We're going to build ride-on locomotives for 184 mm (7¼ inch) track, to order, one customer at a time. I need an axle-hung DC gearmotor drive unit for them: motor, gearing and driven axle as one assembly between the wheels. Call it 40 a year. Owners run all day at club tracks and repair things in a shed, so the motor's wearing parts must be changeable with the gears still closed up. Expect grit, a passing shower and 30 °C, but no hosing.

Ratings: 36 V, 500 W at the motor shaft all day from about 640 W of battery power, and 23.6 N m at the axle for starting, in both directions. At full load I want at least 16 km/h and 80 N of pull. Our controller gives 18 A continuously and 50 A for 10 s, and does the braking. The axle carries 150 kg on sprung axle boxes, and the unit itself takes 5 g jolts. The wheels are 185 mm on the tread, with hubs bored 20 mm, 32 mm thick and 171 mm apart inside, held by M20 x 2.5 nuts. They meet the rails on lines 201 mm apart. The axle boxes have 6202 bearings at 351 mm centres. A link on the chassis stops the unit turning; its bracket has four M6 bolts, 105 mm apart along the track and 60 mm across, and can sit where you like. You have 180 mm on one side of the axle, 100 mm on the other and 100 mm above it. Nothing may hang below the rail tops. Keep it under 12 kg so one person can lift it.

I'm aiming for €1,200 a unit in material, bought parts and outside work. We're a small turning and welding shop. There's no money for moulds, patterns or press tools, we can't wind motors, and one person assembles each unit.

The designer's answer:

**What the brief fixes**

- On 185 mm wheels, 16 km/h is 459 rpm and 80 N is 7.4 N m at the axle.
- 500 W at 2,500 rpm is 1.9 N m. I specify 5.4 N m for 10 s at 50 A.
- The axle has 750 N on each journal, 75 mm outside the rail line: 56 N m of bending, reversed every turn.
- About 8 kg hangs on the axle. At 5 g that is 392 N.

**1. One spur stage, 4.6 to 1**

With 95% efficiency, the pull needs a ratio of at least 4.1 and the speed allows at most 5.4. The starting torque settles it: 5.4 × 4.6 × 0.95 = 23.6 N m.

An 8 mm chain on 13 and 60 teeth needs a wheel of 153 mm pitch diameter and an adjuster, and its slack knocks at each reversal. Gears need 138 mm and no adjustment. Module 2 would give the same ratio and centres with 15 and 69 teeth, but 15 teeth are undercut. Module 1.5 with 20 and 92 teeth avoids that, on 84 mm centres. Peak tooth force is 5.4 / 0.015 = 360 N, or about 62 MPa at the pinion's root over the 12 mm of shared face.

Backlash is 0.18 mm. A centre distance 0.2 mm short uses 2 × 0.2 × tan 20° = 0.15 mm of it.

**2. A flat case just above the rails**

The gear's tip radius is 70.5 mm. With 5.5 mm of room and a 12 mm wall the case reaches 88 mm, against a wheel radius of 92.5 mm.

A tub milled from solid means pocketing a thick plate. I use two laser-cut 3 mm steel plates on a 20 mm milled ring, which suits the price aim and needs no pattern. The ring is aluminium: its 150 cm³ weighs 0.40 kg, against 1.2 kg in steel. Sixteen M4 screws, no more than 43 mm apart, clamp the sealant joints. Two dowels align the plates; one seat in each plate is a slot, so the dowel pitch need not match exactly.

**3. Axle bearings at both ends of the motor**

Two bearings inside the case would sit about 18 mm apart. With the motor's weight some 75 mm away, a 5 g jolt would load them with 392 × 75 / 18 = 1.6 kN, and their play would be magnified at the motor's far end.

Instead, a 16004 sits in the cover boss and a 6804 in a rear boss, 153.5 mm apart. A 30 mm tube round the axle and a 3 mm tie plate join the ends. Added up whatever their directions, mesh (360 / cos 20° = 383 N), jolt (392 N) and link (173 N from the starting torque) make about 950 N. The mesh lies close to the front bearing, so that one takes at most about 640 N and the rear one 310 N.

Tube and motor never come out equally long or exactly parallel. The tie plate is therefore located by the rear boss alone, has 1 mm of clearance at the motor, and rests there on a shim picked from 0.2 to 1 mm.

**4. An axle sized at its threads**

- At the shoulder reliefs (19.6 mm): 56,250 / 739 = 76 MPa, about 170 MPa with the notch.
- At the thread ends (16.8 mm root): 750 × 61.5 / 466 = 99 MPa, about 280 MPa with the notch.

42CrMo4 endures about 420 MPa in bending, a factor of 1.5. The wheel nut's 25 kN adds a steady 113 MPa on the 222 mm² at the root. With a tensile strength of about 950 MPa that makes 280 / 420 + 113 / 950 = 0.79, a factor of about 1.3. Side loads in curves come out of that, so the threads are rolled after heat treatment, which leaves their roots in compression. I count no gain from it before a test.

A wheel nut at 100 N m clamps with about 100 / (0.2 × 0.020) = 25 kN. Even at a friction of 0.1, one hub face holds 25,000 × 0.1 × 0.0115 = 29 N m, more than the whole starting torque. The wheels need no keys.

**5. A motor built round a bought armature**

A catalogue motor with a round 123 mm flange would foul the tube flange: 61.5 + 29.5 = 91 mm, on 84 mm centres. I make the shell, shields and shaft, scallop the front flange, and buy the armature wound on our shaft. Four ferrite arcs are bonded in the shell between stainless channels, which stop them turning or falling inward.

The motor hangs on four clinched studs, so its nuts are outside the gear case. A 6202 carries the pinion end and a 6001 the brush end, with a wave washer as preload.

**6. Brushes that come off with the rear shield**

Four 7 × 11 mm brushes carry 9 A each in steady running, 0.12 A/mm². Springs of 0.15 N/mm press with 2.7 N when new and 1.5 N after 8 mm of wear. Pigtails are soldered straight to copper straps, so springs and rivets carry no load current.

The rear bearing is 28 mm across and the commutator 30 mm, so the shield and brushes slide off over both. For refitting, wires through the vents hold the brushes back.

**7. Air through the motor**

The rated loss is about 150 W. A radial-bladed fan works in both directions and should move about 1.5 l/s, which carries 1.8 W/K; the outside sheds about 2 W/K. The inner air then warms by 150 / 3.8, or about 40 K, and the winding by up to 100 K more. At 30 °C that is 170 °C, against 180 °C for class H. A closed motor would lose nearly half of that cooling.

**8. A foot for the link**

A bent 3 mm saddle is welded to the shell. The hanging weight's centre is about 70 mm from the axle. With only the outer pair of bolts loaded, 136.5 mm from the axle, torque and jolt make (23.6 + 392 × 0.070) / 0.1365, or about 375 N. That is 375 × 37.6 / 117, about 120 MPa, at the saddle's edge. The inner pair alone would see about 1.6 kN and the foot would yield, so the link uses all four bolts or the outer pair.

**Making 40 a year**

- Plates, cap, foot, straps and brush guides: laser-cut blanks, bent where needed. Locating bores are machined afterwards.
- Bosses, flanges, shields and fan: turned from bar, with milled details. Welded seats are finished after welding.
- Axle and motor shaft: turned, then ground between centres. The axle's bar comes hardened and tempered, and an outside shop rolls its threads before the grinding.
- Gear and pinion: hobbed and hardened.
- Brush plate: routed phenolic.
- Bought: armature, magnets, brushes, bearings, seals and fasteners.

**Assembly by one person**

1. Weld the tube, cover and shell groups, finish their seats and paint them. Bond the magnets.
2. Build the brush gear into the rear shield. Tie each lead behind its rubber bush, so a pull never reaches the solder.
3. Park the brushes, insert the rotor, draw the wires, add the shell and front shield, and tighten two tie bolts. Fit the pinion.
4. Bolt tube and motor to the inner plate.
5. Press gear, spacer and front bearing onto the axle and pass it through from the front.
6. Fit the shim, tie plate, rear bearing and boss.
7. Add the ring and cover with sealant, fill with grease and plug the port. Fit the two wheel spacers.

For brushes, remove the rear axle box, wheel, boss, tie plate and shield, and solder on the new pigtails. The gear case stays shut.

**Check against the brief**

- 36 V, 500 W, 640 W, 18 A and 50 A: to be tested on the first armature.
- 23.6 N m: not shown. The sum only just reaches it, on an assumed efficiency and a motor torque not yet measured; to be tested. If it falls short, 19 and 93 teeth on the same centres would give 6% more torque, at 17.8 km/h.
- Speed and pull: met by calculation, 19 km/h against 16 and 90 N against 80. Both directions: met, as spur teeth, radial brushes and radial fan blades work alike either way.
- 150 kg: not yet met. The steady load alone leaves a factor of 1.3 at the threads, and side loads in curves come out of that factor. That is too little under riders. The threads are rolled for that reason, but what this adds isn't known: before release the factor must be worked out again with side loads and proved in a fatigue test.
- 5 g: met at the foot for a single jolt, about 120 MPa against 235 MPa. Fatigue of its welds and the rest of the unit are to be tested.
- Wheels, nuts, axle boxes and bracket: met, with 20 mm wheel seats, spacer faces 171 mm apart, M20 x 2.5 threads, 15 mm journals at 351 mm centres and slots at 105 × 60 mm.
- Space: met, at 161, 88 and 88 mm against 180, 100 and 100 mm.
- Rail tops: met by 4.5 mm, provided the leads, which leave the motor's underside, are clipped up to the chassis. Tyres turned down by 9 mm on diameter use that up.
- Mass: met, about 10 kg against 12 kg.
- 30 °C all day: missed, and the warming itself is to be tested. There is no thermal switch, so the winding depends on the controller's current limit. That limit can't notice blocked vents or a fan that barely turns on a slow climb, so before release a thermal switch beside the brushes must make the controller cut the drive, at a temperature found in the same test, run with the vents blocked and on a slow climb too. Its seat and the way out for its wires must be worked out, and whether your controller has an input for the switch must still be checked.
- Grit and showers: not yet met, and still to be tested. The vents are open, and the grease case has no breather, so its seals see some pressure when warm. The air duct opens upward and needs a hood and a grit screen, with the airflow measured behind them; the case pressure must be worked out against what the seals allow.
- Wearing parts with the gears closed: met for the brushes and the rear motor bearing, at the price of taking off a wheel. Missed for the commutator, the front motor bearing and its seal: the motor must come off its studs, which leaves a 40 mm hole in the gear case. Each unit therefore comes with a cap in its box, a 106 mm square of 3 mm steel with four holes, which the motor's studs and nuts hold over that hole. The gears then lie open only while motor and cap change places: do you accept that?
- €1,200: not costed. Laser-cut plates and the bought armature serve it, but all material, bought parts and outside work must be priced before release.
- 40 a year: not shown; the hours a unit takes must be counted on the first one.
- No moulds, patterns or press tools, no winding, one assembler: met.

One more trade-off: the wheel clamp puts about 230 MPa on the narrow rear bearing shoulder, so the nut torque must be kept to.

The model doesn't have the thermal switch, the duct's hood and screen or the cap yet.

design.py (build123d, millimetres) builds the pieces and their assembly, and ends with product, the parts list, where each made piece names the folder of its shop programs. Its other words: bodies: what moves as one, the first standing still; joins: how the copies of a body hold; joints: a tree, each at 0 in the pose drawn; flexible: thin and springy; couples: gears, screws, belts and cables; cables: drawn only; order: each copy with the way it comes from, and how far; show: about six seconds of the product at work; stands: false if it is held, hung or bolted down; mounted: what a wall, door or bench holds; part_of: the larger machine; in_place: wound, tied or threaded where it sits; yearly: how many are made in a year; spec: the ratings, loads, sizes and flows of such a product; aside: pushed off its place meanwhile; drives: what moves each axis. Part 1 of 2:

FILE: design.py
"""Axle-hung DC gearmotor drive unit for a ride-on miniature locomotive.

A 36 V, 500 W brushed motor drives a through axle by one spur stage in a flat oval case.
The axle runs along y, and y = 0 is the cover's outer face. Round and flat pieces are built
about their own z, which points along +y in the product; their own y points down.
"""

import math

from build123d import *


# Fits, on the diameter
PILOT_PLAY = 0.04  # pilots and wheel seats
SPIGOT_PLAY = 0.1  # the shields in the motor shell
WELD_PLAY = 0.2  # sockets that are welded
SEAT_OVER = 0.01  # k6 under bearing rings and the gear
PINION_PLAY = 0.02  # the pinion slides on by hand
PRESS_OVER = 0.03  # under the armature
FAN_OVER = 0.07  # the aluminium hub is shrunk on, and still grips at 140 C
LEAD_IN = 0.5
M3_CLEAR, M4_CLEAR, M5_CLEAR = 3.4, 4.5, 5.5
M4_HEAD = 7.5  # DIN 965 countersunk head
STUD_D = 5  # M5 self-clinching studs carry the motor, which so comes off with the case shut
HEAD_RIM = 0.15  # the land round a countersunk head

# Spur stage, 4.6 : 1
MODULE, PRESSURE_ANGLE = 1.5, 20
PINION_TEETH, GEAR_TEETH = 20, 92
TOOTH_THINNING = 0.09  # each wheel: 0.18 of backlash bears 0.2 of error in the centres
RATIO = GEAR_TEETH / PINION_TEETH
CENTRES = MODULE * (PINION_TEETH + GEAR_TEETH) / 2

# Gear case
CASE_R, CASE_SMALL_R = 88, 77  # about the axle and about the motor
PLATE_T, RIM_T = 3, 20
RIM_WALL = 12
EDGE_BREAK = 0.4
INNER_Y = PLATE_T + RIM_T
CASE_BACK = INNER_Y + PLATE_T
CASE_SLOPE = math.degrees(math.asin((CASE_R - CASE_SMALL_R) / CENTRES))
SCREW_INSET, SCREW_STEP = 5, 30
DOWEL_D, DOWEL_L, DOWEL_OFFSET = 4, 24, 21  # both on one line, beside the line of centres
DOWEL_SINK = 2.2  # blind seats in both plates keep the dowels in
DOWEL_SLOT_L = 6  # the far seat is a slot toward the near one, so that their pitch need not agree
PORT_D, PORT_PITCH, PORT_ALONG = 8, 1, 13  # M8 x 1 filler, along the upper straight
PORT_MOUTH, PLUG_SINK, MOUTH_CONE = 9, 3.5, 0.3  # a drilled mouth above the thread
PLUG_L = 8  # DIN 906: its taper of 1 in 16 wedges it in the thread and is drawn parallel

# Bearings, all 2RS, and seals: bore, outside, width; bearings also the inner ring's outside
FRONT_BEARING = (20, 42, 8, 27.3)  # 16004
REAR_BEARING = (20, 32, 7, 23.8)  # 6804, clearance C3 for the clamp of the wheel nut
DRIVE_END_BEARING = (15, 35, 11, 21.4)  # 6202
BRUSH_END_BEARING = (12, 28, 8, 17.1)  # 6001: smaller than the commutator, so the brushes slide off over it
AXLE_SEAL = (28, 38, 7)
COVER_SEAL = (26, 34, 4)
MOTOR_SEAL = (15, 26, 7)
SHIM = (30, 41.9, 0.5)  # DIN 988 30 x 42, picked from 0.2 to 1 to set the end play
END_PLAY = 0.2

# Cover boss, and the sleeve and spacer that stand out of the two bosses for the wheels
BOSS_D, BOSS_H = 70, 6
WHEEL_SPACER_D, WHEEL_SPACER_PROUD = COVER_SEAL[0], 1
LIP_BORE = WHEEL_SPACER_D + 1
BOSS_LIP, BOSS_SPIGOT_D = 1, 56
COVER_SEAL_IN = BOSS_LIP + COVER_SEAL[2] + 0.5  # the seal's bore ends at the bearing's shoulder
FRONT_BEARING_Y = -BOSS_H + COVER_SEAL_IN + SHIM[2]
BOSS_END = FRONT_BEARING_Y + FRONT_BEARING[2]
BEARING_DEPTH = 2  # below the face of the rear boss

# Motor, outside
SHELL_D, SHELL_L = 108, 105
SHELL_WALL, MAGNET_SEAT_D = 4, 102  # the tube is bored for the magnets, up to a shoulder
SHIELD_D, COLLAR_T, BAND_T = 107, 2, 12.5
TIE_SHIM_T = 0.5  # picked from 0.2 to 1 to make any motor as long as the axle tube
FLANGE_T, FLANGE_ACROSS, FLANGE_SIDE_R, FLANGE_CORNER_R = 8, 123, 180, 2
FLANGE_BOLT_PITCH = 96
MOTOR_PILOT_D = 40  # at both ends
SHELL_Y = CASE_BACK + FLANGE_T + COLLAR_T
SHELL_END = SHELL_Y + SHELL_L
MOTOR_END = SHELL_END + BAND_T
TIE_Y = MOTOR_END + TIE_SHIM_T
SHELL_SCREW_ANGLES, SHELL_SCREW_IN, SHELL_SCREW_L = (18, 198), 9, 8
NOTCH_R, NOTCH_DEPTH, NOTCH_L = 3.5, 1.8, 7  # pry notches in the band

# Foot
FOOT_Y, FOOT_L, FOOT_W, FOOT_T, FOOT_HEIGHT = 47, 78, 131, 3, 64.5
FOOT_BEND_R, SADDLE_ANGLE, SADDLE_FLAT, RAMP_ANGLE = 3, 16, 3.4, 30
SLOT_L, SLOT_W, SLOT_PITCH, FOOT_CORNER_R = 18, 8, (105, 60), 2

# Axle tube, tie plate and rear boss
TUBE_D, TUBE_WALL = 30, 1.5
TUBE_FLANGE_D, TUBE_PCD, TUBE_SCREWS = 59, 50, 6
FRONT_FLANGE_T, REAR_FLANGE_T = 12, 6
SEAM_AT, SEAM_W, SEAM_DEPTH = 3, 1, 0.4  # the seam round the front flange, from the inner plate
REAR_BOSS_H = BOSS_H
TUBE_PILOT_D, TUBE_SOCKET = 41, 2.5
REAR_PILOT_D, REAR_PILOT_L, REAR_RECESS = 40, 5, 2.5
SCALLOP_R = TUBE_FLANGE_D / 2 + 0.5  # the motor flange clears the tube flange
TIE_R, TIE_MOTOR_R = 30, 56
TIE_SCREW_PCD, TIE_SCREW_TAP = 95, 10.5
TIE_FLOAT = 1  # the plate is located by the rear boss alone, and clamped to the motor where that lies
TUBE_Y = CASE_BACK + FRONT_FLANGE_T - TUBE_SOCKET
TUBE_L = TIE_Y - REAR_FLANGE_T + TUBE_SOCKET - TUBE_Y
REAR_BOSS_Y = TIE_Y + PLATE_T - REAR_PILOT_L
REAR_FACE = TIE_Y + PLATE_T + REAR_BOSS_H
REAR_BEARING_Y = REAR_FACE - BEARING_DEPTH - REAR_BEARING[2]
AXLE_SEAL_IN = 11.5  # depth of the seal's bore

# Gear and pinion
SPACER_D, SPACER_T = 26, 1.5
GEAR_FACE, GEAR_HUB_D, GEAR_L = 12, 32, 17
GEAR_HOLES, GEAR_HOLE_D, GEAR_HOLE_PCD = 6, 30, 96  # lightening holes
GEAR_Y = BOSS_END + SPACER_T
PINION_FACE, PINION_BORE = 14, 12
PINION_Y = GEAR_Y + GEAR_FACE - PINION_FACE  # clear of the motor even with the wave washer flat
GEAR_KEY = (6, 14, 3.5, 2.8)  # DIN 6885: width, length, depth in shaft and in hub
PINION_KEY = (4, 10, 2.5, 1.8)
CIRCLIP_T, CIRCLIP_GROOVE_D, CIRCLIP_GROOVE_W = 1, 11.5, 1.1  # DIN 471

# Axle: journals for 6202 axle boxes, M20 x 2.5 for the wheel nuts. 42CrMo4 as sold, 30 HRC, endures 420 MPa in rotating bending.
# Its rated load of 150 kg is 750 N a journal: 76 MPa in the reliefs (170 with their notch) and 99 MPa at the threads' ends (280).
AXLE_L, AXLE_D, JOURNAL_D, JOURNAL_L = 370, 20, 15, 19
THREAD_L, THREAD_PITCH, THREAD_CHAMFER, TIP_CHAMFER = 52, 2.5, 1.8, 1
THREAD_D, THREAD_DEPTH, THREAD_ROOT_W, THREAD_ANGLE = 19.8, 1.5, 0.4, 60  # right hand, class 6g: pitch diameter 18.27
AXLE_BODY_D, AXLE_LAND_L, AXLE_CONE_L = 25, 6, 2.6  # a cone of 30 degrees leads the seal onto its land
RELIEF_R, RELIEF_DEPTH, RELIEF_L, RELIEF_ANGLE = 0.6, 0.2, 2, 15  # DIN 509 E 0.6 x 0.2 at both shoulders
SHOULDER_BREAK = 0.2
CENTRE_D = 4  # centre holes, 60 degrees
AXLE_Y = (REAR_FACE - BOSS_H - AXLE_L) / 2

# Motor, inside
SPIGOT_D, FRONT_SPIGOT_L, REAR_SPIGOT_L = 103, 4, 14
SEAL_LIP_D, SEAL_LIP_T, HUB_D = 22, 1.2, 46
DRIVE_END_Y = 32
TIE_BOLT_PCD, TIE_BOLT_L, TIE_BOLT_BORE, TIE_BOLT_SINK = 94, 120, 9.5, 2.5
MAGNET_Y, MAGNET_L, MAGNET_ANGLE, AIR_GAP, GLUE_LINE = 54, 58, 70, 0.8, 0.1
CHANNEL_T, CHANNEL_BEND_R, CHANNEL_FLAT, CHANNEL_LEG = 1, 1, 1.2, 5.5  # between the magnets
STACK_Y, STACK_L, STACK_D, STACK_BORE, SLOTS = 58, 50, 82, 17, 16
SLOT_ROOT_R, SLOT_TOP_R, TOOTH_W, SLOT_MOUTH = 22, 38.5, 5.5, 2.5
END_TURNS_L = 10.5
COMMUTATOR_Y, COMMUTATOR_L, COMMUTATOR_D, COMMUTATOR_BORE = 121, 19, 30, 15
RISER_D, RISER_L = 36, 3
SHAFT_COLLAR_D, SHAFT_NOSE, SHAFT_CENTRE_D = 22, 3, 3
SHAFT_Y = PINION_Y - SHAFT_NOSE
HUB_MOUTH_D, HUB_MOUTH_L = 34, 2.5  # keeps hub and bearing clear of the live commutator
BRUSH_END_Y = SHELL_END + HUB_MOUTH_L
WAVE_WASHER = (23, 27.6, 0.3, 1.4)  # inside, outside, sheet, fitted height (3.4 free)
BRUSH_ROOM_D, REAR_HUB_D, WIRE_ROOM_L = 86, 46, 9

# Cooling. The fan draws 1.5 l/s through a duct in the flange, on the foot's side, and blows it between the magnets, past the brushes
# and out at the back, with their dust. That takes 1.8 W/K and the outside 2 W/K: the rated loss of 150 W warms the inner air by 40 K,
# and the class H winding (180 C) by 70 to 100 K more.
FAN_D, FAN_BORE, FAN_HUB_D, FAN_HUB_L, FAN_DISC_T = 80, 20, 27, 10, 1.5
BLADES, BLADE_T, BLADE_H, BLADE_ROOT_D = 12, 2.5, 9.5, 54  # radial, for both ways of turning
FAN_Y, FAN_ROOM_D = 35, 84
DUCT_W, DUCT_DEPTH, DUCT_CORNER_R = 64, 5.5, 4.2
INLET_W, INLET_ANGLE = 6, 150  # an arc from the duct to the fan's eye
VENTS, VENT_D, VENT_PCD = 16, 8, 66  # through rear shield, shim and tie plate

# Brush gear
POLE_ANGLES = (45, 135, 225, 315)  # magnets, north and south in turn, and brushes
BRUSH_PLATE_T, BRUSH_PLATE_BORE, BRUSH_PLATE_PCD, BRUSH_PLATE_TAP = 2, 33, 40, 7  # the bearing passes through
AIR_NOTCH_W, AIR_NOTCH_ANGLE = 16, 51  # past each brush but the first, where the leads come in
BRUSH_W, BRUSH_H, BRUSH_L, BRUSH_PLAY = 7, 11, 17, 0.15
BRUSH_PIP_D, BRUSH_PIP_L = 4.8, 1.5  # centres the spring
# 0.15 N/mm: 2.7 N (35 kPa) on a new brush, and 1.5 N (19 kPa) after 8 mm of wear; solid at 5.2
BRUSH_SPRING_D, BRUSH_WIRE, BRUSH_COILS, BRUSH_SPRING_L, BRUSH_SPRING_FREE = 6, 0.4, 10, 8, 26
BRUSH_BACK_R = math.sqrt(COMMUTATOR_D**2 - BRUSH_W**2) / 2 + BRUSH_L
SPRING_SEAT_R = BRUSH_BACK_R + BRUSH_SPRING_L
# The pigtail loops from the carbon's side to its strap. It is 29 long, and a fully worn brush needs 23.
PIGTAIL_D, PIGTAIL_R, PIGTAIL_TAMPED, PIGTAIL_ANGLE = 1.6, BRUSH_BACK_R - 3, 4, 27
PIGTAIL_RISE, PIGTAIL_BENDS, PIGTAIL_HOLE = 3.5, (2.5, 8), 1.8
# For assembly each brush is parked on a 1.2 wire through a vent, the plate and a hole in its side; the wires are drawn out from behind.
BRUSH_LIFT, KEEPER_HOLE, KEEPER_DEPTH = 2, 1.5, 3
KEEPER_R = PIGTAIL_R + BRUSH_LIFT
GUIDE_T, GUIDE_BEND_R, GUIDE_START_R = 0.5, 0.5, 17.5
GUIDE_FOOT_L, GUIDE_ACROSS, GUIDE_STOP_W, GUIDE_CLEAR, GUIDE_SLOT_W = 9, 22, 6, 1.5, 2.4
RIVET_D, RIVET_HOLE, RIVET_CIRCLE_R, RIVET_PITCH = 2, 2.1, 33, 15.5
RIVET_R = math.sqrt(RIVET_CIRCLE_R**2 - RIVET_PITCH**2 / 4)
CREEPAGE = 2.5  # pole to pole and to the frame; IEC 60664-1 asks 1.8 at 40 V and pollution degree 3
STRAP_T, STRAP_W, STRAP_LUG_ANGLE = 1, 3, 5
STRAP_INNER_R, STRAP_OUTER_R = REAR_HUB_D / 2 + CREEPAGE, BRUSH_ROOM_D / 2 - CREEPAGE
RED_ANGLE, BLACK_ANGLE, LEAD_Y = 80, 100, SHELL_END + 4.5
RED_D, BLACK_D = 4.5, 4
BUSH_D, BUSH_L, BUSH_COLLAR_D, BUSH_COLLAR_T, BUSH_SLIT = 7, 12, 9, 2, 0.1
BUSH_BORE, BUSH_BARB_D, BUSH_BARB_L = 3.8, 7.8, 1.2  # squeezed 12 to 26 per cent by the leads
CABLE_TIE_W, CABLE_TIE_T, CABLE_TIE_HEAD = 2.5, 1, (5, 3.6, 4.7)

UP = (Align.CENTER, Align.CENTER, Align.MIN)
DOWN = (Align.CENTER, Align.CENTER, Align.MAX)


def polar(radius, angle, x=0):
    return (x + radius * math.cos(math.radians(angle)), radius * math.sin(math.radians(angle)))


# Hole patterns of the case are about the axle; the motor lies at x = -CENTRES.
SCREW_R, SCREW_SMALL_R = CASE_R - SCREW_INSET, CASE_SMALL_R - SCREW_INSET
STRAIGHT_Y = (SCREW_R + SCREW_SMALL_R) / 2 / math.cos(math.radians(CASE_SLOPE))
CASE_SCREWS = [  # place, and the way out from the case
    *[(polar(SCREW_R, a), a) for a in range(-90, 91, SCREW_STEP)],
    ((-CENTRES / 2, STRAIGHT_Y), 90 + CASE_SLOPE),
    *[(polar(SCREW_SMALL_R, a, -CENTRES), a) for a in range(90, 271, SCREW_STEP)],
    ((-CENTRES / 2, -STRAIGHT_Y), 270 - CASE_SLOPE),
]
CASE_HOLES = [place for place, _ in CASE_SCREWS]
DOWEL_HOLES = [(math.sqrt(SCREW_R**2 - DOWEL_OFFSET**2), DOWEL_OFFSET), (-CENTRES - math.sqrt(SCREW_SMALL_R**2 - DOWEL_OFFSET**2), DOWEL_OFFSET)]
TUBE_HOLES = [polar(TUBE_PCD / 2, k * 360 / TUBE_SCREWS) for k in range(TUBE_SCREWS)]
FLANGE_HOLES = [polar(FLANGE_BOLT_PITCH / math.sqrt(2), a) for a in range(45, 360, 90)]
TIE_HOLES = [polar(TIE_SCREW_PCD / 2, a) for a in range(45, 360, 90)]
TIE_BOLT_HOLES = [polar(TIE_BOLT_PCD / 2, a) for a in (0, 180)]
BRUSH_PLATE_HOLES = [polar(BRUSH_PLATE_PCD / 2, a) for a in (0, 180)]
VENT_HOLES = [polar(VENT_PCD / 2, k * 360 / VENTS) for k in range(VENTS)]
KEEPER_HOLES = [polar(KEEPER_R, a) for a in POLE_ANGLES]
RIVET_ANGLE = math.degrees(math.atan(RIVET_PITCH / 2 / RIVET_R))
PORT_ANGLE = 270 - CASE_SLOPE
PORT = Plane((*polar(CASE_R, PORT_ANGLE), RIM_T / 2), x_dir=(*polar(1, PORT_ANGLE - 90), 0), z_dir=(*polar(1, PORT_ANGLE), 0)).location * Pos(PORT_ALONG, 0, 0)


def about_motor(holes):
    return [(x - CENTRES, y) for x, y in holes]


def rivet_holes(poles):
    return [polar(RIVET_CIRCLE_R, a + side * RIVET_ANGLE) for a in poles for side in (-1, 1)]


def pigtail_holes(poles):
    return [polar(RIVET_CIRCLE_R, a + PIGTAIL_ANGLE) for a in poles]


def radial(radius, angle, z):
    """A place on a round wall, with its z pointing outward and its y along the axis."""
    return Plane((*polar(radius, angle), z), x_dir=(*polar(1, angle + 90), 0), z_dir=(*polar(1, angle), 0)).location


def sink_d(head):
    return head + 2 * HEAD_RIM


def oval(axle_r, motor_r):
    """Two round ends, about the axle and about the motor, joined by their tangents."""
    touch = 90 + math.degrees(math.asin((axle_r - motor_r) / CENTRES))
    with BuildSketch() as outline:
        with BuildLine():
            ThreePointArc(polar(axle_r, -touch), (axle_r, 0), polar(axle_r, touch))
            Line(polar(axle_r, touch), polar(motor_r, touch, -CENTRES))
            ThreePointArc(polar(motor_r, touch, -CENTRES), (-CENTRES - motor_r, 0), polar(motor_r, -touch, -CENTRES))
            Line(polar(motor_r, -touch, -CENTRES), polar(axle_r, -touch))
        make_face()
    return outline.sketch


def sector(inner_r, outer_r, start, end):
    with BuildSketch() as piece:
        with BuildLine():
            for radius in (inner_r, outer_r):
                ThreePointArc(*[polar(radius, a) for a in (start, (start + end) / 2, end)])
            for a in (start, end):
                Line(polar(inner_r, a), polar(outer_r, a))
        make_face()
    return piece.sketch


def contour(*steps):
    """The (diameter, z) corners of a stepped outside or bore.

    Each step is (diameter, from z, to z), then its chamfers at the low and the high end;
    a bore's chamfers are negative.
    """
    corners = []
    for d, z0, z1, *breaks in steps:
        low, high = breaks or (0, 0)
        corners += [(d - 2 * low, z0), (d, z0 + abs(low))] if low else [(d, z0)]
        corners += [(d, z1 - abs(high)), (d - 2 * high, z1)] if high else [(d, z1)]
    return list(dict.fromkeys(corners))


def half_section(outside, inside):
    """What is revolved about z for a turned piece."""
    with BuildSketch(Plane.XZ) as section:
        with BuildLine():
            Polyline(*[(d / 2, z) for d, z in [*outside, *reversed(inside)]], close=True)
        make_face()
    return section.sketch


def centre_holes(d, length):
    depth = d / 2 / math.tan(math.radians(30))
    return [(d, 0), (0, depth), (0, length - depth), (d, length)]


def tip_d(teeth):
    return MODULE * (teeth + 2)


def toothed_outline(teeth):
    """Involute teeth with rounded roots; the first tooth points along x."""
    pressure = math.radians(PRESSURE_ANGLE)
    pitch_r, tip_r = MODULE * teeth / 2, tip_d(teeth) / 2
    base_r, root_r = pitch_r * math.cos(pressure), pitch_r - 1.25 * MODULE
    form_r = max(base_r, root_r + 0.3 * MODULE)

    def half_angle(radius):
        roll = math.acos(base_r / radius)
        on_pitch = (math.pi * MODULE / 2 - TOOTH_THINNING) / (2 * pitch_r)
        return math.degrees(on_pitch + math.tan(pressure) - pressure - math.tan(roll) + roll)

    flank = [(r, half_angle(r)) for r in [form_r + (tip_r - form_r) * k / 4 for k in range(5)]]
    root_angle = min(flank[0][1] + math.degrees(0.3 * MODULE / root_r), 170 / teeth)
    knee = (root_r + 0.3 * (form_r - root_r), flank[0][1] + 0.3 * (root_angle - flank[0][1]))
    with BuildSketch() as outline:
        with BuildLine():
            for middle in [k * 360 / teeth for k in range(teeth)]:
                for side in (-1, 1):
                    Spline(*[polar(r, middle + side * a) for r, a in flank])
                    ThreePointArc(*[polar(r, middle + side * a) for r, a in (flank[0], knee, (root_r, root_angle))])
                ThreePointArc(*[polar(tip_r, middle + side * flank[-1][1]) for side in (-1, 0, 1)])
                ThreePointArc(*[polar(root_r, middle + a) for a in (root_angle, 180 / teeth, 360 / teeth - root_angle)])
        make_face()
    return outline.sketch


def hub_keyway(bore, key):
    with BuildSketch() as keyway:
        Rectangle(bore / 2 + key[3], key[0], align=(Align.MIN, Align.CENTER))
    return keyway.sketch


def shaft_keyway(d, key, z):
    with BuildSketch(Plane.YZ.offset(d / 2 - key[2])) as keyway:
        with Locations((0, z)):
            SlotOverall(key[1], key[0], rotation=90)
    return keyway.sketch


# ---------------------------------------------------------------- gear case


def dowel_seats():
    near, far = DOWEL_HOLES
    with BuildSketch() as seats:
        with Locations(near):
            Circle((DOWEL_D + PILOT_PLAY) / 2)
        with Locations(far):
            SlotOverall(DOWEL_SLOT_L, DOWEL_D + PILOT_PLAY)
    return seats.sketch


def make_cover():
    with BuildPart() as cover:
        extrude(oval(CASE_R, CASE_SMALL_R), amount=PLATE_T)
        Hole(BOSS_SPIGOT_D / 2)
        with Locations(*[Location((x, y, 0), (180, 0, 0)) for x, y in CASE_HOLES]):
            CounterSinkHole(M4_CLEAR / 2, sink_d(M4_HEAD) / 2, counter_sink_angle=90)
        extrude(Pos(0, 0, PLATE_T) * dowel_seats(), amount=DOWEL_SINK, dir=(0, 0, -1), mode=Mode.SUBTRACT)
    return cover.part


BOSS_L = BOSS_H + BOSS_END
BOSS_OUTSIDE = contour((BOSS_D, 0, BOSS_H, 0.8, 0), (BOSS_SPIGOT_D - WELD_PLAY, BOSS_H, BOSS_L, 0, LEAD_IN))
BOSS_INSIDE = contour((LIP_BORE, 0, BOSS_LIP), (COVER_SEAL[1], BOSS_LIP, COVER_SEAL_IN, 0, -LEAD_IN), (FRONT_BEARING[1], COVER_SEAL_IN, BOSS_L, 0, -LEAD_IN))


def make_cover_boss():
    with BuildPart() as boss:
        revolve(half_section(BOSS_OUTSIDE, BOSS_INSIDE), Axis.Z)
    return boss.part


def make_rim():
    with BuildPart() as rim:
        extrude(oval(CASE_R, CASE_SMALL_R), amount=RIM_T)
        chamfer(rim.edges().group_by(Axis.Z)[0] + rim.edges().group_by(Axis.Z)[-1], EDGE_BREAK)
        extrude(oval(CASE_R - RIM_WALL, CASE_SMALL_R - RIM_WALL), amount=RIM_T, mode=Mode.SUBTRACT)
        with Locations(*CASE_HOLES):
            Hole(M4_CLEAR / 2)
        with Locations(*DOWEL_HOLES):
            Hole((DOWEL_D - SEAT_OVER) / 2)
        with Locations(PORT):
            Cylinder(PORT_D / 2, RIM_WALL + 1, align=DOWN, mode=Mode.SUBTRACT)
            Cylinder(PORT_MOUTH / 2, PLUG_SINK - MOUTH_CONE, align=DOWN, mode=Mode.SUBTRACT)
            with Locations((0, 0, -PLUG_SINK)):
                Cone(PORT_D / 2, PORT_MOUTH / 2, MOUTH_CONE, align=UP, mode=Mode.SUBTRACT)
    return rim.part


def make_inner_plate():
    with BuildPart() as plate:
        extrude(oval(CASE_R, CASE_SMALL_R), amount=PLATE_T)
        Hole(TUBE_PILOT_D / 2)
        with Locations((-CENTRES, 0)):
            Hole(MOTOR_PILOT_D / 2)
        with Locations(*CASE_HOLES):
            Hole(M4_CLEAR / 2)
        with Locations(*[Location((x, y, 0), (180, 0, 0)) for x, y in TUBE_HOLES]):
            CounterSinkHole(M4_CLEAR / 2, sink_d(M4_HEAD) / 2, counter_sink_angle=90)
        with Locations(*about_motor(FLANGE_HOLES)):
            Hole(STUD_D / 2)
        extrude(dowel_seats(), amount=DOWEL_SINK, dir=(0, 0, 1), mode=Mode.SUBTRACT)
    return plate.part


# ---------------------------------------------------------------- axle tube and rear support

TUBE_BORE = TUBE_D - 2 * TUBE_WALL


def make_axle_tube():
    with BuildPart() as tube:
        Cylinder(TUBE_D / 2, TUBE_L, align=UP)
        Hole(TUBE_BORE / 2)
    return tube.part


FRONT_FLANGE_L = PLATE_T + FRONT_FLANGE_T
FRONT_FLANGE_OUTSIDE = contour((TUBE_PILOT_D - PILOT_PLAY, 0, PLATE_T, LEAD_IN, 0), (TUBE_FLANGE_D, PLATE_T, FRONT_FLANGE_L, 0, LEAD_IN))
FRONT_FLANGE_INSIDE = contour(
    (AXLE_SEAL[1], 0, AXLE_SEAL_IN, -LEAD_IN, 0),
    (TUBE_BORE, AXLE_SEAL_IN, FRONT_FLANGE_L - TUBE_SOCKET),
    (TUBE_D + WELD_PLAY, FRONT_FLANGE_L - TUBE_SOCKET, FRONT_FLANGE_L, 0, -LEAD_IN),
)


def make_front_flange():
    with BuildPart() as flange:
        revolve(half_section(FRONT_FLANGE_OUTSIDE, FRONT_FLANGE_INSIDE), Axis.Z)
        with BuildSketch(Plane.XY.offset(PLATE_T + SEAM_AT)):
            Circle(TUBE_FLANGE_D)
            Circle(TUBE_FLANGE_D / 2 - SEAM_DEPTH, mode=Mode.SUBTRACT)
        extrude(amount=SEAM_W, mode=Mode.SUBTRACT)
        with Locations(*TUBE_HOLES):
            Hole(M4_CLEAR / 2)
    return flange.part


REAR_FLANGE_OUTSIDE = contour((TUBE_FLANGE_D, 0, REAR_FLANGE_T, LEAD_IN, LEAD_IN))
REAR_FLANGE_INSIDE = contour(
    (TUBE_D + WELD_PLAY, 0, TUBE_SOCKET, -LEAD_IN, 0),
    (TUBE_BORE, TUBE_SOCKET, REAR_FLANGE_T - REAR_RECESS),
    (REAR_PILOT_D, REAR_FLANGE_T - REAR_RECESS, REAR_FLANGE_T, 0, -0.3),
)


def make_rear_flange():
    with BuildPart() as flange:
        revolve(half_section(REAR_FLANGE_OUTSIDE, REAR_FLANGE_INSIDE), Axis.Z)
        with Locations(*TUBE_HOLES):
            Hole(M4_CLEAR / 2)
    return flange.part


def motor_end_holes(pilot_d):
    """For the rear shield's pilot, screws, tie bolt heads and vents, about the motor."""
    with BuildSketch() as holes:
        Circle(pilot_d / 2)
        for places, d in ((TIE_HOLES, 4 + TIE_FLOAT), (TIE_BOLT_HOLES, TIE_BOLT_BORE + TIE_FLOAT), (VENT_HOLES, VENT_D)):
            with Locations(*places):
                Circle(d / 2)
    return holes.sketch


def make_tie_plate():
    with BuildPart() as plate:
        extrude(oval(TIE_R, TIE_MOTOR_R), amount=PLATE_T)
        Hole(REAR_PILOT_D / 2)
        with Locations(*TUBE_HOLES):
            Hole(M4_CLEAR / 2)
        extrude(Pos(-CENTRES, 0) * motor_end_holes(MOTOR_PILOT_D + TIE_FLOAT), amount=PLATE_T, dir=(0, 0, 1), mode=Mode.SUBTRACT)
    return plate.part


def make_tie_shim():
    with BuildPart() as shim:
        Cylinder(SHIELD_D / 2, TIE_SHIM_T, align=UP)
        extrude(motor_end_holes(MOTOR_PILOT_D + 0.2), amount=TIE_SHIM_T, dir=(0, 0, 1), mode=Mode.SUBTRACT)
    return shim.part


REAR_BOSS_L = REAR_PILOT_L + REAR_BOSS_H
REAR_POCKET = REAR_BOSS_L - BEARING_DEPTH + END_PLAY
REAR_BOSS_OUTSIDE = contour((REAR_PILOT_D - PILOT_PLAY, 0, REAR_PILOT_L, LEAD_IN, 0), (TUBE_FLANGE_D, REAR_PILOT_L, REAR_BOSS_L, 0, 0.3))
REAR_BOSS_INSIDE = contour((REAR_BEARING[1], 0, REAR_POCKET, -LEAD_IN, 0), (LIP_BORE, REAR_POCKET, REAR_BOSS_L))


def make_rear_boss():
    with BuildPart() as boss:
        revolve(half_section(REAR_BOSS_OUTSIDE, REAR_BOSS_INSIDE), Axis.Z)
        with Locations(*[(x, y, REAR_BOSS_L) for x, y in TUBE_HOLES]):
            CounterSinkHole(M4_CLEAR / 2, sink_d(M4_HEAD) / 2, counter_sink_angle=90)
    return boss.part


# ---------------------------------------------------------------- axle and gears

THREAD_END = JOURNAL_L + THREAD_L
FRONT_SEAT = (FRONT_BEARING_Y - AXLE_Y, GEAR_Y + GEAR_L - AXLE_Y)  # bearing, spacer and gear
REAR_SEAT = (REAR_BEARING_Y - AXLE_Y, REAR_BEARING_Y + REAR_BEARING[2] - AXLE_Y)
GEAR_KEY_Z = GEAR_Y + 0.25 + GEAR_KEY[1] / 2 - AXLE_Y  # at the hub's far end from the shoulder
LAND_END = FRONT_SEAT[1] + AXLE_LAND_L
RELIEF_D = AXLE_D - 2 * RELIEF_DEPTH
RELIEF_RAMP = RELIEF_DEPTH / math.tan(math.radians(RELIEF_ANGLE))
AXLE_STEPS = [
    (JOURNAL_D, 0, JOURNAL_L, TIP_CHAMFER, 0),
    (THREAD_D, JOURNAL_L, THREAD_END, THREAD_CHAMFER, 0),
    (AXLE_D - PILOT_PLAY, THREAD_END, FRONT_SEAT[0]),
    (AXLE_D + SEAT_OVER, FRONT_SEAT[0], FRONT_SEAT[1] - RELIEF_L),
    (RELIEF_D, FRONT_SEAT[1] - RELIEF_L + RELIEF_RAMP, FRONT_SEAT[1]),
    (AXLE_SEAL[0], FRONT_SEAT[1], LAND_END, SHOULDER_BREAK, 0),
    (AXLE_BODY_D, LAND_END + AXLE_CONE_L, REAR_SEAT[0], 0, SHOULDER_BREAK),
    (RELIEF_D, REAR_SEAT[0], REAR_SEAT[0] + RELIEF_L - RELIEF_RAMP),
    (AXLE_D + SEAT_OVER, REAR_SEAT[0] + RELIEF_L, REAR_SEAT[1]),
    (AXLE_D - PILOT_PLAY, REAR_SEAT[1], AXLE_L - THREAD_END),
    (THREAD_D, AXLE_L - THREAD_END, AXLE_L - JOURNAL_L, 0, THREAD_CHAMFER),
    (JOURNAL_D, AXLE_L - JOURNAL_L, AXLE_L, 0, TIP_CHAMFER),
]


THREAD_STOP = THREAD_END - THREAD_PITCH / 2  # the groove is full up to here, and then runs out at 45 degrees
THREAD_TURNS = math.ceil(THREAD_L / THREAD_PITCH)


def thread_groove():
    """The groove's section about z = 0, in a plane through the axis."""
    root_r, out_r = THREAD_D / 2 - THREAD_DEPTH, THREAD_D / 2 + 0.15
    mouth = THREAD_ROOT_W / 2 + (out_r - root_r) * math.tan(math.radians(THREAD_ANGLE / 2))
    with BuildSketch(Plane.XZ) as groove:
        Polygon((root_r, -THREAD_ROOT_W / 2), (out_r, -mouth), (out_r, mouth), (root_r, THREAD_ROOT_W / 2), align=None)
    return groove.sketch


def thread_turn():
    """One turn of the groove, rising from z = 0."""
    with BuildPart() as groove:
        with BuildLine():
            Helix(THREAD_PITCH, THREAD_PITCH, THREAD_D / 2)
        sweep(thread_groove(), is_frenet=True)
    return groove.part


def thread_run_out():
    """The groove from z = 0 on, leaving the metal as fast as it advances."""
    with BuildPart() as groove:
        rises = [THREAD_PITCH * k / 24 for k in range(18)]
        loft([Rot(0, 0, 360 * rise / THREAD_PITCH) * Pos(rise, 0, rise) * thread_groove() for rise in rises])
    return groove.part


def make_axle():
    turn, run_out = thread_turn(), thread_run_out()
    with BuildPart() as axle:
        revolve(half_section(contour(*AXLE_STEPS), centre_holes(CENTRE_D, AXLE_L)), Axis.Z)
        roots = [edge for edge in axle.edges().filter_by(GeomType.CIRCLE) if math.isclose(edge.radius, RELIEF_D / 2)]
        fillet(ShapeList(roots).sort_by(Axis.Z)[1:3], RELIEF_R)
        for end in (Location(), Location((0, 0, AXLE_L), (180, 0, 0))):
            for k in range(1, THREAD_TURNS + 1):
                add(end * Pos(0, 0, THREAD_STOP - k * THREAD_PITCH) * turn, mode=Mode.SUBTRACT)
            add(end * Pos(0, 0, THREAD_STOP) * run_out, mode=Mode.SUBTRACT)
        extrude(shaft_keyway(AXLE_D, GEAR_KEY, GEAR_KEY_Z), amount=GEAR_KEY[0], mode=Mode.SUBTRACT)
    return axle.part


GEAR_OUTSIDE = contour((tip_d(GEAR_TEETH), 0, GEAR_FACE), (GEAR_HUB_D, GEAR_FACE, GEAR_L, 0, LEAD_IN))
GEAR_INSIDE = contour((AXLE_D, 0, GEAR_L, -LEAD_IN, -LEAD_IN))


def make_gear():
    with BuildPart() as gear:
        extrude(toothed_outline(GEAR_TEETH), amount=GEAR_FACE)
        revolve(half_section([(GEAR_HUB_D, 0), *GEAR_OUTSIDE[2:]], [(0, 0), (0, GEAR_L)]), Axis.Z)
        revolve(half_section(GEAR_INSIDE, [(0, 0), (0, GEAR_L)]), Axis.Z, mode=Mode.SUBTRACT)
        extrude(hub_keyway(AXLE_D, GEAR_KEY), amount=GEAR_L, mode=Mode.SUBTRACT)
        with PolarLocations(GEAR_HOLE_PCD / 2, GEAR_HOLES, start_angle=180 / GEAR_HOLES):
            Hole(GEAR_HOLE_D / 2)
    return gear.part


SPACER_BORE = AXLE_D + 0.1


def make_spacer():
    with BuildPart() as spacer:
        Cylinder(SPACER_D / 2, SPACER_T, align=UP)
        Hole(SPACER_BORE / 2)
    return spacer.part


# A wheel nut at 100 N m, with thread locker, clamps wheel, spacer and inner ring to the axle's shoulder with 25 kN: 105 MPa on the
# gear's shoulder and 230 MPa on the rear one. After bedding in that holds 55 N m a wheel by friction; the whole peak torque is 24 N m.
WHEEL_SPACER_L = BEARING_DEPTH + WHEEL_SPACER_PROUD
WHEEL_SPACER_OUTSIDE = contour((WHEEL_SPACER_D, 0, WHEEL_SPACER_L, 1, 0))  # the chamfer keeps it off the bearing's seal
WHEEL_SPACER_INSIDE = contour((SPACER_BORE, 0, WHEEL_SPACER_L, -0.3, 0))


def make_wheel_spacer():
    with BuildPart() as spacer:
        revolve(half_section(WHEEL_SPACER_OUTSIDE, WHEEL_SPACER_INSIDE), Axis.Z)
    return spacer.part


SLEEVE_L = BOSS_H + FRONT_BEARING_Y + WHEEL_SPACER_PROUD
SLEEVE_OUTSIDE = contour((WHEEL_SPACER_D, 0, SLEEVE_L, LEAD_IN, 0))
SLEEVE_INSIDE = contour((AXLE_D, 0, SLEEVE_L, -0.3, 0))


def make_seal_sleeve():
    """The front wheel's spacer, on which the cover's seal runs."""
    with BuildPart() as sleeve:
        revolve(half_section(SLEEVE_OUTSIDE, SLEEVE_INSIDE), Axis.Z)
    return sleeve.part


PINION_INSIDE = contour((PINION_BORE, 0, PINION_FACE, 0, -LEAD_IN))


def make_pinion():
    with BuildPart() as pinion:
        extrude(toothed_outline(PINION_TEETH), amount=PINION_FACE)
        revolve(half_section(PINION_INSIDE, [(0, 0), (0, PINION_FACE)]), Axis.Z, mode=Mode.SUBTRACT)
        extrude(hub_keyway(PINION_BORE, PINION_KEY), amount=PINION_FACE, mode=Mode.SUBTRACT)
    return pinion.part


# ---------------------------------------------------------------- motor

SHELL_BORE = SHELL_D - 2 * SHELL_WALL
SHELL_SCREW_R = SHELL_D / 2 - HEAD_RIM
SHELL_INSIDE = contour(
    (SPIGOT_D, 0, FRONT_SPIGOT_L + 1, -LEAD_IN, 0),
    (MAGNET_SEAT_D, FRONT_SPIGOT_L + 1 + LEAD_IN, MAGNET_Y + MAGNET_L - SHELL_Y),
    (SHELL_BORE, MAGNET_Y + MAGNET_L - SHELL_Y, SHELL_L - REAR_SPIGOT_L - 1),
    (SPIGOT_D, SHELL_L - REAR_SPIGOT_L - 1, SHELL_L, 0, -LEAD_IN),
)


def make_motor_shell():
    with BuildPart() as shell:
        revolve(half_section(contour((SHELL_D, 0, SHELL_L)), SHELL_INSIDE), Axis.Z)
        with Locations(*[radial(SHELL_D / 2, a, SHELL_L - SHELL_SCREW_IN) for a in SHELL_SCREW_ANGLES]):
            CounterSinkHole(M4_CLEAR / 2, sink_d(M4_HEAD) / 2 + HEAD_RIM, depth=2 * SHELL_WALL, counter_sink_angle=90)
    return shell.part


# A channel stands in each gap. Its legs lie along the magnets' radial sides, so that these can neither turn nor fall inward.
CHANNEL_ANGLE = 45 - MAGNET_ANGLE / 2 - math.degrees((CHANNEL_FLAT + CHANNEL_BEND_R + CHANNEL_T + GLUE_LINE) / (MAGNET_SEAT_D / 2 - CHANNEL_BEND_R - CHANNEL_T))  # half the curved web
CHANNEL_FOLD = 90 + 45 - MAGNET_ANGLE / 2 - CHANNEL_ANGLE


def make_magnet_channel():
    """The middle of its web's back lies on the origin; the legs point along z, toward the motor's axis."""
    with BuildPart() as channel:
        with BuildSketch(Plane.XZ):
            with BuildLine():
                ends = []
                for up in (0, CHANNEL_T):
                    web = JernArc((0, up), (1, 0), MAGNET_SEAT_D / 2 - up, CHANNEL_ANGLE)
                    flat = PolarLine(web @ 1, CHANNEL_FLAT, CHANNEL_ANGLE)
                    fold = JernArc(flat @ 1, flat % 1, CHANNEL_BEND_R + CHANNEL_T - up, CHANNEL_FOLD)
                    ends.append(PolarLine(fold @ 1, CHANNEL_LEG, CHANNEL_ANGLE + CHANNEL_FOLD) @ 1)
                Line(*ends)
                Line((0, 0), (0, CHANNEL_T))
            make_face()
            mirror(about=Plane.YZ)
        extrude(amount=MAGNET_L / 2, both=True)
    return channel.part


# The foot is a saddle on the shell, with a valley bend, a ramp and a crest bend to each slotted flat. The torque link is bolted to the
# outer slots or to all four: peak torque and 5 g make 375 N there, 120 MPa in the strip and 6 MPa in the welds.
VALLEY_ANGLE = SADDLE_ANGLE + RAMP_ANGLE
VALLEY = Vector(polar(SHELL_D / 2 + FOOT_T + FOOT_BEND_R, 90 - SADDLE_ANGLE)) + polar(SADDLE_FLAT, -SADDLE_ANGLE)  # the bend's centre
RAMP_FOOT = VALLEY + polar(2 * FOOT_BEND_R + FOOT_T, RAMP_ANGLE - 90)
RAMP_L = (FOOT_HEIGHT - FOOT_T - FOOT_BEND_R - RAMP_FOOT.Y) / math.sin(math.radians(RAMP_ANGLE))
CREST_X = (RAMP_FOOT + polar(RAMP_L, RAMP_ANGLE)).X


def make_foot():
    with BuildPart() as foot:
        with BuildSketch(Plane.XZ):
            with BuildLine():
                ends = []
                for up in (0, FOOT_T):
                    saddle = JernArc((0, SHELL_D / 2 + up), (1, 0), SHELL_D / 2 + up, -SADDLE_ANGLE)
                    flat = PolarLine(saddle @ 1, SADDLE_FLAT, -SADDLE_ANGLE)
                    valley = JernArc(flat @ 1, flat % 1, FOOT_BEND_R + FOOT_T - up, VALLEY_ANGLE)
                    ramp = PolarLine(valley @ 1, RAMP_L, RAMP_ANGLE)
                    crest = JernArc(ramp @ 1, ramp % 1, FOOT_BEND_R + up, -RAMP_ANGLE)
                    ends.append(Line(crest @ 1, (FOOT_W / 2, (crest @ 1).Y)) @ 1)
                Line(*ends)
                Line((0, SHELL_D / 2), (0, SHELL_D / 2 + FOOT_T))
            make_face()
            mirror(about=Plane.YZ)
        extrude(amount=FOOT_L / 2, both=True)
        corners = foot.edges().filter_by(Axis.Z).group_by(Axis.X)
        fillet(corners[0] + corners[-1], FOOT_CORNER_R)
        with BuildSketch(Plane.XY.offset(FOOT_HEIGHT)):
            with GridLocations(*SLOT_PITCH, 2, 2):
                SlotOverall(SLOT_L, SLOT_W)
        extrude(amount=-FOOT_T, mode=Mode.SUBTRACT)
    return foot.part


FLANGE_BACK = PLATE_T + FLANGE_T
FRONT_SPIGOT_END = SHELL_Y - INNER_Y + FRONT_SPIGOT_L
DRIVE_END_Z = DRIVE_END_Y - INNER_Y
FRONT_SHIELD_L = DRIVE_END_Z + DRIVE_END_BEARING[2]
FRONT_SHIELD_NOSE = contour((MOTOR_PILOT_D - PILOT_PLAY, 0, PLATE_T, LEAD_IN, 0))
FRONT_SHIELD_BACK = contour(
    (SHIELD_D, FLANGE_BACK, FLANGE_BACK + COLLAR_T),
    (SPIGOT_D - SPIGOT_PLAY, FLANGE_BACK + COLLAR_T, FRONT_SPIGOT_END, 0, LEAD_IN),
    (HUB_D - 1, FRONT_SPIGOT_END, FRONT_SHIELD_L, 0, LEAD_IN),
)
FRONT_SHIELD_INSIDE = contour(
    (SEAL_LIP_D, 0, SEAL_LIP_T),
    (MOTOR_SEAL[1], SEAL_LIP_T, DRIVE_END_Z, 0, -LEAD_IN),
    (DRIVE_END_BEARING[1], DRIVE_END_Z, FRONT_SHIELD_L, 0, -LEAD_IN),
)


def flange_outline():
    """A square with bowed sides, scalloped for the tube flange."""
    with BuildSketch() as outline:
        Rectangle(2 * FLANGE_ACROSS, 2 * FLANGE_ACROSS)
        for a in range(0, 360, 90):
            with Locations(polar(FLANGE_SIDE_R - FLANGE_ACROSS / 2, a)):
                Circle(FLANGE_SIDE_R, mode=Mode.INTERSECT)
        with Locations((CENTRES, 0)):
            Circle(SCALLOP_R, mode=Mode.SUBTRACT)
        fillet([corner for corner in outline.vertices() if abs(corner.Y) > 1], FLANGE_CORNER_R)
    return outline.sketch


EYE_R = HUB_D / 2 - 0.5  # the hub, round which the air comes in
INLET_R = EYE_R + INLET_W / 2


def duct_outline():
    """From both sides of the pilot out through the flange's edge."""
    with BuildSketch() as duct:
        Rectangle(DUCT_W, FLANGE_ACROSS / 2 + 2 * DUCT_CORNER_R, align=(Align.CENTER, Align.MAX))
        Circle(EYE_R, mode=Mode.SUBTRACT)
        fillet(duct.vertices(), DUCT_CORNER_R)
    return duct.sketch


def make_front_shield():
    with BuildPart() as shield:
        extrude(Pos(0, 0, PLATE_T) * flange_outline(), amount=FLANGE_T, dir=(0, 0, 1))
        axis = [(0, 0), (0, FRONT_SHIELD_L)]
        revolve(half_section([*FRONT_SHIELD_NOSE, (SHIELD_D, PLATE_T), *FRONT_SHIELD_BACK], axis), Axis.Z)
        revolve(half_section(FRONT_SHIELD_INSIDE, axis), Axis.Z, mode=Mode.SUBTRACT)
        with BuildSketch(Plane.XY.offset(FLANGE_BACK)):  # room for the fan
            Circle(FAN_ROOM_D / 2)
            Circle(EYE_R, mode=Mode.SUBTRACT)
        extrude(amount=FRONT_SHIELD_L, mode=Mode.SUBTRACT)
        extrude(Pos(0, 0, PLATE_T) * duct_outline(), amount=DUCT_DEPTH, dir=(0, 0, 1), mode=Mode.SUBTRACT)
        with BuildSketch(Plane.XY.offset(PLATE_T)):
            SlotArc(Edge.make_three_point_arc(*[polar(INLET_R, 270 + side * INLET_ANGLE / 2) for side in (-1, 0, 1)]), INLET_W)
        extrude(amount=FLANGE_T, mode=Mode.SUBTRACT)
        with Locations(*FLANGE_HOLES):
            Hole(M5_CLEAR / 2)
        with Locations(*TIE_BOLT_HOLES):
            Hole(5 / 2)  # M5
    return shield.part


FAN_L = BLADE_H + FAN_HUB_L
FAN_BACK = contour((FAN_D, BLADE_H, BLADE_H + FAN_DISC_T), (FAN_HUB_D, BLADE_H + FAN_DISC_T, FAN_L, 0, LEAD_IN))
FAN_INSIDE = contour((FAN_BORE, BLADE_H, FAN_L, 0, -LEAD_IN))


def make_fan():
    with BuildPart() as fan:
        revolve(half_section(FAN_BACK, FAN_INSIDE), Axis.Z)
        with BuildSketch():
            with PolarLocations(FAN_D / 2, BLADES, start_angle=180 / BLADES):
                Rectangle(FAN_D - BLADE_ROOT_D + 2, BLADE_T)
            Circle(FAN_D / 2, mode=Mode.INTERSECT)
            Circle(BLADE_ROOT_D / 2, mode=Mode.SUBTRACT)
        extrude(amount=BLADE_H)
    return fan.part


REAR_SHIELD_Y = SHELL_END - REAR_SPIGOT_L
BAND_BACK = REAR_SPIGOT_L + BAND_T
REAR_SHIELD_L = BAND_BACK + PLATE_T
BRUSH_END_FLOOR = BRUSH_END_Y + BRUSH_END_BEARING[2] + WAVE_WASHER[3] - REAR_SHIELD_Y
REAR_SHIELD_OUTSIDE = contour(
    (SPIGOT_D - SPIGOT_PLAY, 0, REAR_SPIGOT_L, LEAD_IN, 0),
    (SHIELD_D, REAR_SPIGOT_L, BAND_BACK, 0, LEAD_IN),
    (MOTOR_PILOT_D - PILOT_PLAY, BAND_BACK, REAR_SHIELD_L, 0, LEAD_IN),
)
REAR_SHIELD_INSIDE = contour(
    (BRUSH_ROOM_D, 0, REAR_SPIGOT_L, -LEAD_IN, 0),
    (HUB_MOUTH_D, REAR_SPIGOT_L, REAR_SPIGOT_L + HUB_MOUTH_L),
    (BRUSH_END_BEARING[1], REAR_SPIGOT_L + HUB_MOUTH_L, BRUSH_END_FLOOR, -LEAD_IN, 0),
)
NOTCHES = [polar(SHIELD_D / 2 - NOTCH_DEPTH + NOTCH_R, a) for a in SHELL_SCREW_ANGLES]

def make_rear_shield():
    with BuildPart() as shield:
        revolve(half_section(REAR_SHIELD_OUTSIDE, [*REAR_SHIELD_INSIDE, (0, BRUSH_END_FLOOR), (0, REAR_SHIELD_L)]), Axis.Z)
        with BuildSketch(Plane.XY.offset(REAR_SPIGOT_L)):  # room for the straps and leads
            Circle(BRUSH_ROOM_D / 2)
            Circle(REAR_HUB_D / 2, mode=Mode.SUBTRACT)
        extrude(amount=WIRE_ROOM_L, mode=Mode.SUBTRACT)
        with Locations(*VENT_HOLES):
            Hole(VENT_D / 2)
        with Locations(*[(x, y, REAR_SPIGOT_L) for x, y in NOTCHES]):
            Cylinder(NOTCH_R, NOTCH_L, align=UP, mode=Mode.SUBTRACT)
        with Locations(*[(x, y, REAR_SPIGOT_L) for x, y in BRUSH_PLATE_HOLES]):
            Cylinder(3 / 2, BRUSH_PLATE_TAP, align=UP, mode=Mode.SUBTRACT)  # M3
            Cylinder(2.5 / 2, BRUSH_PLATE_TAP + 2, align=UP, mode=Mode.SUBTRACT)
        with Locations(*[(x, y, BAND_BACK) for x, y in TIE_BOLT_HOLES]):
            CounterBoreHole(M5_CLEAR / 2, TIE_BOLT_BORE / 2, TIE_BOLT_SINK)
        with Locations(*[(x, y, BAND_BACK) for x, y in TIE_HOLES]):
            Cylinder(4 / 2, TIE_SCREW_TAP, align=DOWN, mode=Mode.SUBTRACT)  # M4
            Cylinder(3.3 / 2, TIE_SCREW_TAP + 2.5, align=DOWN, mode=Mode.SUBTRACT)
        with Locations(*[radial(SPIGOT_D / 2, a, REAR_SPIGOT_L - SHELL_SCREW_IN) for a in SHELL_SCREW_ANGLES]):
            Cylinder(4 / 2, (SPIGOT_D - BRUSH_ROOM_D) / 2 + 1, align=DOWN, mode=Mode.SUBTRACT)  # M4
        with Locations(*[radial(SHIELD_D / 2, a, LEAD_Y - REAR_SHIELD_Y) for a in (RED_ANGLE, BLACK_ANGLE)]):
            Cylinder(BUSH_D / 2, (SHIELD_D - BRUSH_ROOM_D) / 2 + 1, align=DOWN, mode=Mode.SUBTRACT)
    return shield.part


SHAFT_L = BRUSH_END_Y + BRUSH_END_BEARING[2] - SHAFT_Y
PINION_KEY_Z = SHAFT_NOSE + PINION_FACE / 2
SHAFT_STEPS = [
    (PINION_BORE - PINION_PLAY, 0, SHAFT_NOSE + PINION_FACE, LEAD_IN, 0),
    (DRIVE_END_BEARING[0] + SEAT_OVER, SHAFT_NOSE + PINION_FACE, DRIVE_END_Y + DRIVE_END_BEARING[2] - SHAFT_Y, LEAD_IN, 0),
    (FAN_BORE + FAN_OVER, DRIVE_END_Y + DRIVE_END_BEARING[2] - SHAFT_Y, FAN_Y + FAN_L - SHAFT_Y, LEAD_IN, 0),
    (SHAFT_COLLAR_D, FAN_Y + FAN_L - SHAFT_Y, STACK_Y - SHAFT_Y, 0, LEAD_IN),
    (STACK_BORE + PRESS_OVER, STACK_Y - SHAFT_Y, STACK_Y + STACK_L + 1 - SHAFT_Y, 0, LEAD_IN),
    (COMMUTATOR_BORE + PRESS_OVER, STACK_Y + STACK_L + 1 - SHAFT_Y, BRUSH_END_Y - SHAFT_Y, 0, LEAD_IN),
    (BRUSH_END_BEARING[0] + SEAT_OVER, BRUSH_END_Y - SHAFT_Y, SHAFT_L, 0, LEAD_IN),
]


def make_motor_shaft():
    with BuildPart() as shaft:
        revolve(half_section(contour(*SHAFT_STEPS), centre_holes(SHAFT_CENTRE_D, SHAFT_L)), Axis.Z)
        with BuildSketch(Plane.XY.offset(SHAFT_NOSE)):
            Circle(PINION_BORE)
            Circle(CIRCLIP_GROOVE_D / 2, mode=Mode.SUBTRACT)
        extrude(amount=-CIRCLIP_GROOVE_W, mode=Mode.SUBTRACT)
        extrude(shaft_keyway(PINION_BORE, PINION_KEY, PINION_KEY_Z), amount=PINION_KEY[0], mode=Mode.SUBTRACT)
    return shaft.part


# ---------------------------------------------------------------- brush gear

BRUSH_PLATE_D = BRUSH_ROOM_D - 0.3
BRUSH_PLATE_Y = SHELL_END - BRUSH_PLATE_T


def brush_plate_outline():
    with BuildSketch() as outline:
        Circle(BRUSH_PLATE_D / 2)
        for a in POLE_ANGLES[1:]:
            with Locations(polar(RIVET_CIRCLE_R + AIR_NOTCH_W, a + AIR_NOTCH_ANGLE)):
                SlotCenterToCenter(2 * AIR_NOTCH_W, AIR_NOTCH_W, rotation=a + AIR_NOTCH_ANGLE, mode=Mode.SUBTRACT)
    return outline.sketch


def make_brush_plate():
    with BuildPart() as plate:
        extrude(brush_plate_outline(), amount=BRUSH_PLATE_T, dir=(0, 0, 1))
        Hole(BRUSH_PLATE_BORE / 2)
        with Locations(*rivet_holes(POLE_ANGLES), *pigtail_holes(POLE_ANGLES)):
            Hole(RIVET_HOLE / 2)
        with Locations(*KEEPER_HOLES):
            Hole(KEEPER_HOLE / 2)
        with Locations(*BRUSH_PLATE_HOLES):
            Hole(M3_CLEAR / 2)
    return plate.part


# The guide is a channel along x, counted from the motor's axis, with two feet and a stop for the spring. The pigtail runs in a slot
# of its roof, which is open at the mouth: a brush is changed from there, with the guide left on its plate.
GUIDE_W, GUIDE_H = BRUSH_W + 2 * BRUSH_PLAY, BRUSH_H + 2 * BRUSH_PLAY
GUIDE_END_R = SPRING_SEAT_R - GUIDE_BEND_R - 1


def guide_slot():
    with BuildSketch() as slot:
        with Locations((GUIDE_START_R, 0)):
            SlotCenterToCenter(2 * (KEEPER_R - GUIDE_START_R), GUIDE_SLOT_W)
    return slot.sketch


def bent_corner(along, high, toward):
    """An L of guide strip: its inside corner at the origin, legs of these lengths toward these signs."""
    u, v = toward
    with BuildSketch() as corner:
        Polygon((u * along, 0), (0, 0), (0, v * high), (-u * GUIDE_T, v * high), (-u * GUIDE_T, -v * GUIDE_T), (u * along, -v * GUIDE_T), align=None)
        for place, radius in (((0, 0), GUIDE_BEND_R), ((-u * GUIDE_T, -v * GUIDE_T), GUIDE_BEND_R + GUIDE_T)):
            fillet(corner.vertices().sort_by_distance((*place, 0))[0], radius)
    return corner.sketch


def make_brush_guide():
    with BuildPart() as guide:
        roof_and_wall = bent_corner(GUIDE_W / 2, GUIDE_H - GUIDE_CLEAR, (-1, -1))
        extrude(Plane.YZ.offset(GUIDE_START_R) * Pos(GUIDE_W / 2, GUIDE_H) * roof_and_wall, amount=GUIDE_END_R - GUIDE_START_R, dir=(1, 0, 0))
        foot = bent_corner((GUIDE_ACROSS - GUIDE_W) / 2 - GUIDE_T, GUIDE_CLEAR, (1, 1))
        extrude(Plane.YZ.offset(RIVET_R) * Pos(GUIDE_W / 2 + GUIDE_T, GUIDE_T) * foot, amount=GUIDE_FOOT_L / 2, both=True)
        mirror(about=Plane.XZ)
        stop = bent_corner(SPRING_SEAT_R - GUIDE_END_R, GUIDE_H - GUIDE_CLEAR, (-1, -1))
        extrude(Plane.XZ * Pos(SPRING_SEAT_R, GUIDE_H) * stop, amount=GUIDE_STOP_W / 2, both=True)
        extrude(Pos(0, 0, GUIDE_H) * guide_slot(), amount=GUIDE_T, dir=(0, 0, 1), mode=Mode.SUBTRACT)
        with Locations(*rivet_holes([0])):
            Hole(RIVET_HOLE / 2)
    return guide.part


def make_brush_spring():
    with BuildPart() as spring:
        Cylinder(BRUSH_SPRING_D / 2, BRUSH_SPRING_L, align=UP)
        Hole(BRUSH_SPRING_D / 2 - BRUSH_WIRE)
    return spring.part


# Each strap joins two opposite brushes; one runs inside the other. Their lugs take the rivets, the pigtails and the lead.
PLUS_POLES, MINUS_POLES = POLE_ANGLES[::2], POLE_ANGLES[1::2]


def strap_outline(poles, arc, lugs, lead_angle):
    """arc and lugs are the inner and outer radii; the angles of poles rise along the strap."""
    spans = [span for a in poles for span in ([a - RIVET_ANGLE], [a + RIVET_ANGLE, a + PIGTAIL_ANGLE])]
    min(spans, key=lambda span: abs(span[-1] - lead_angle)).append(lead_angle)
    with BuildSketch() as flat:
        add(sector(*arc, min(spans[0]) - STRAP_LUG_ANGLE, max(spans[-1]) + STRAP_LUG_ANGLE))
        for span in spans:
            add(sector(*lugs, min(span) - STRAP_LUG_ANGLE, max(span) + STRAP_LUG_ANGLE))
        for places, d in ((rivet_holes(poles), RIVET_HOLE), (pigtail_holes(poles), PIGTAIL_HOLE)):
            with Locations(*places):
                Circle(d / 2, mode=Mode.SUBTRACT)
    return flat.sketch


def make_plus_strap():
    first, second = PLUS_POLES
    arc, lugs = (STRAP_OUTER_R - STRAP_W, STRAP_OUTER_R), (STRAP_INNER_R + STRAP_W + CREEPAGE, STRAP_OUTER_R)
    with BuildPart() as strap:
        extrude(strap_outline((second, first + 360), arc, lugs, RED_ANGLE + 360), amount=STRAP_T, dir=(0, 0, 1))
    return strap.part


def make_minus_strap():
    arc, lugs = (STRAP_INNER_R, STRAP_INNER_R + STRAP_W), (STRAP_INNER_R, STRAP_OUTER_R - STRAP_W - CREEPAGE)
    with BuildPart() as strap:
        extrude(strap_outline(MINUS_POLES, arc, lugs, BLACK_ANGLE), amount=STRAP_T, dir=(0, 0, 1))
    return strap.part
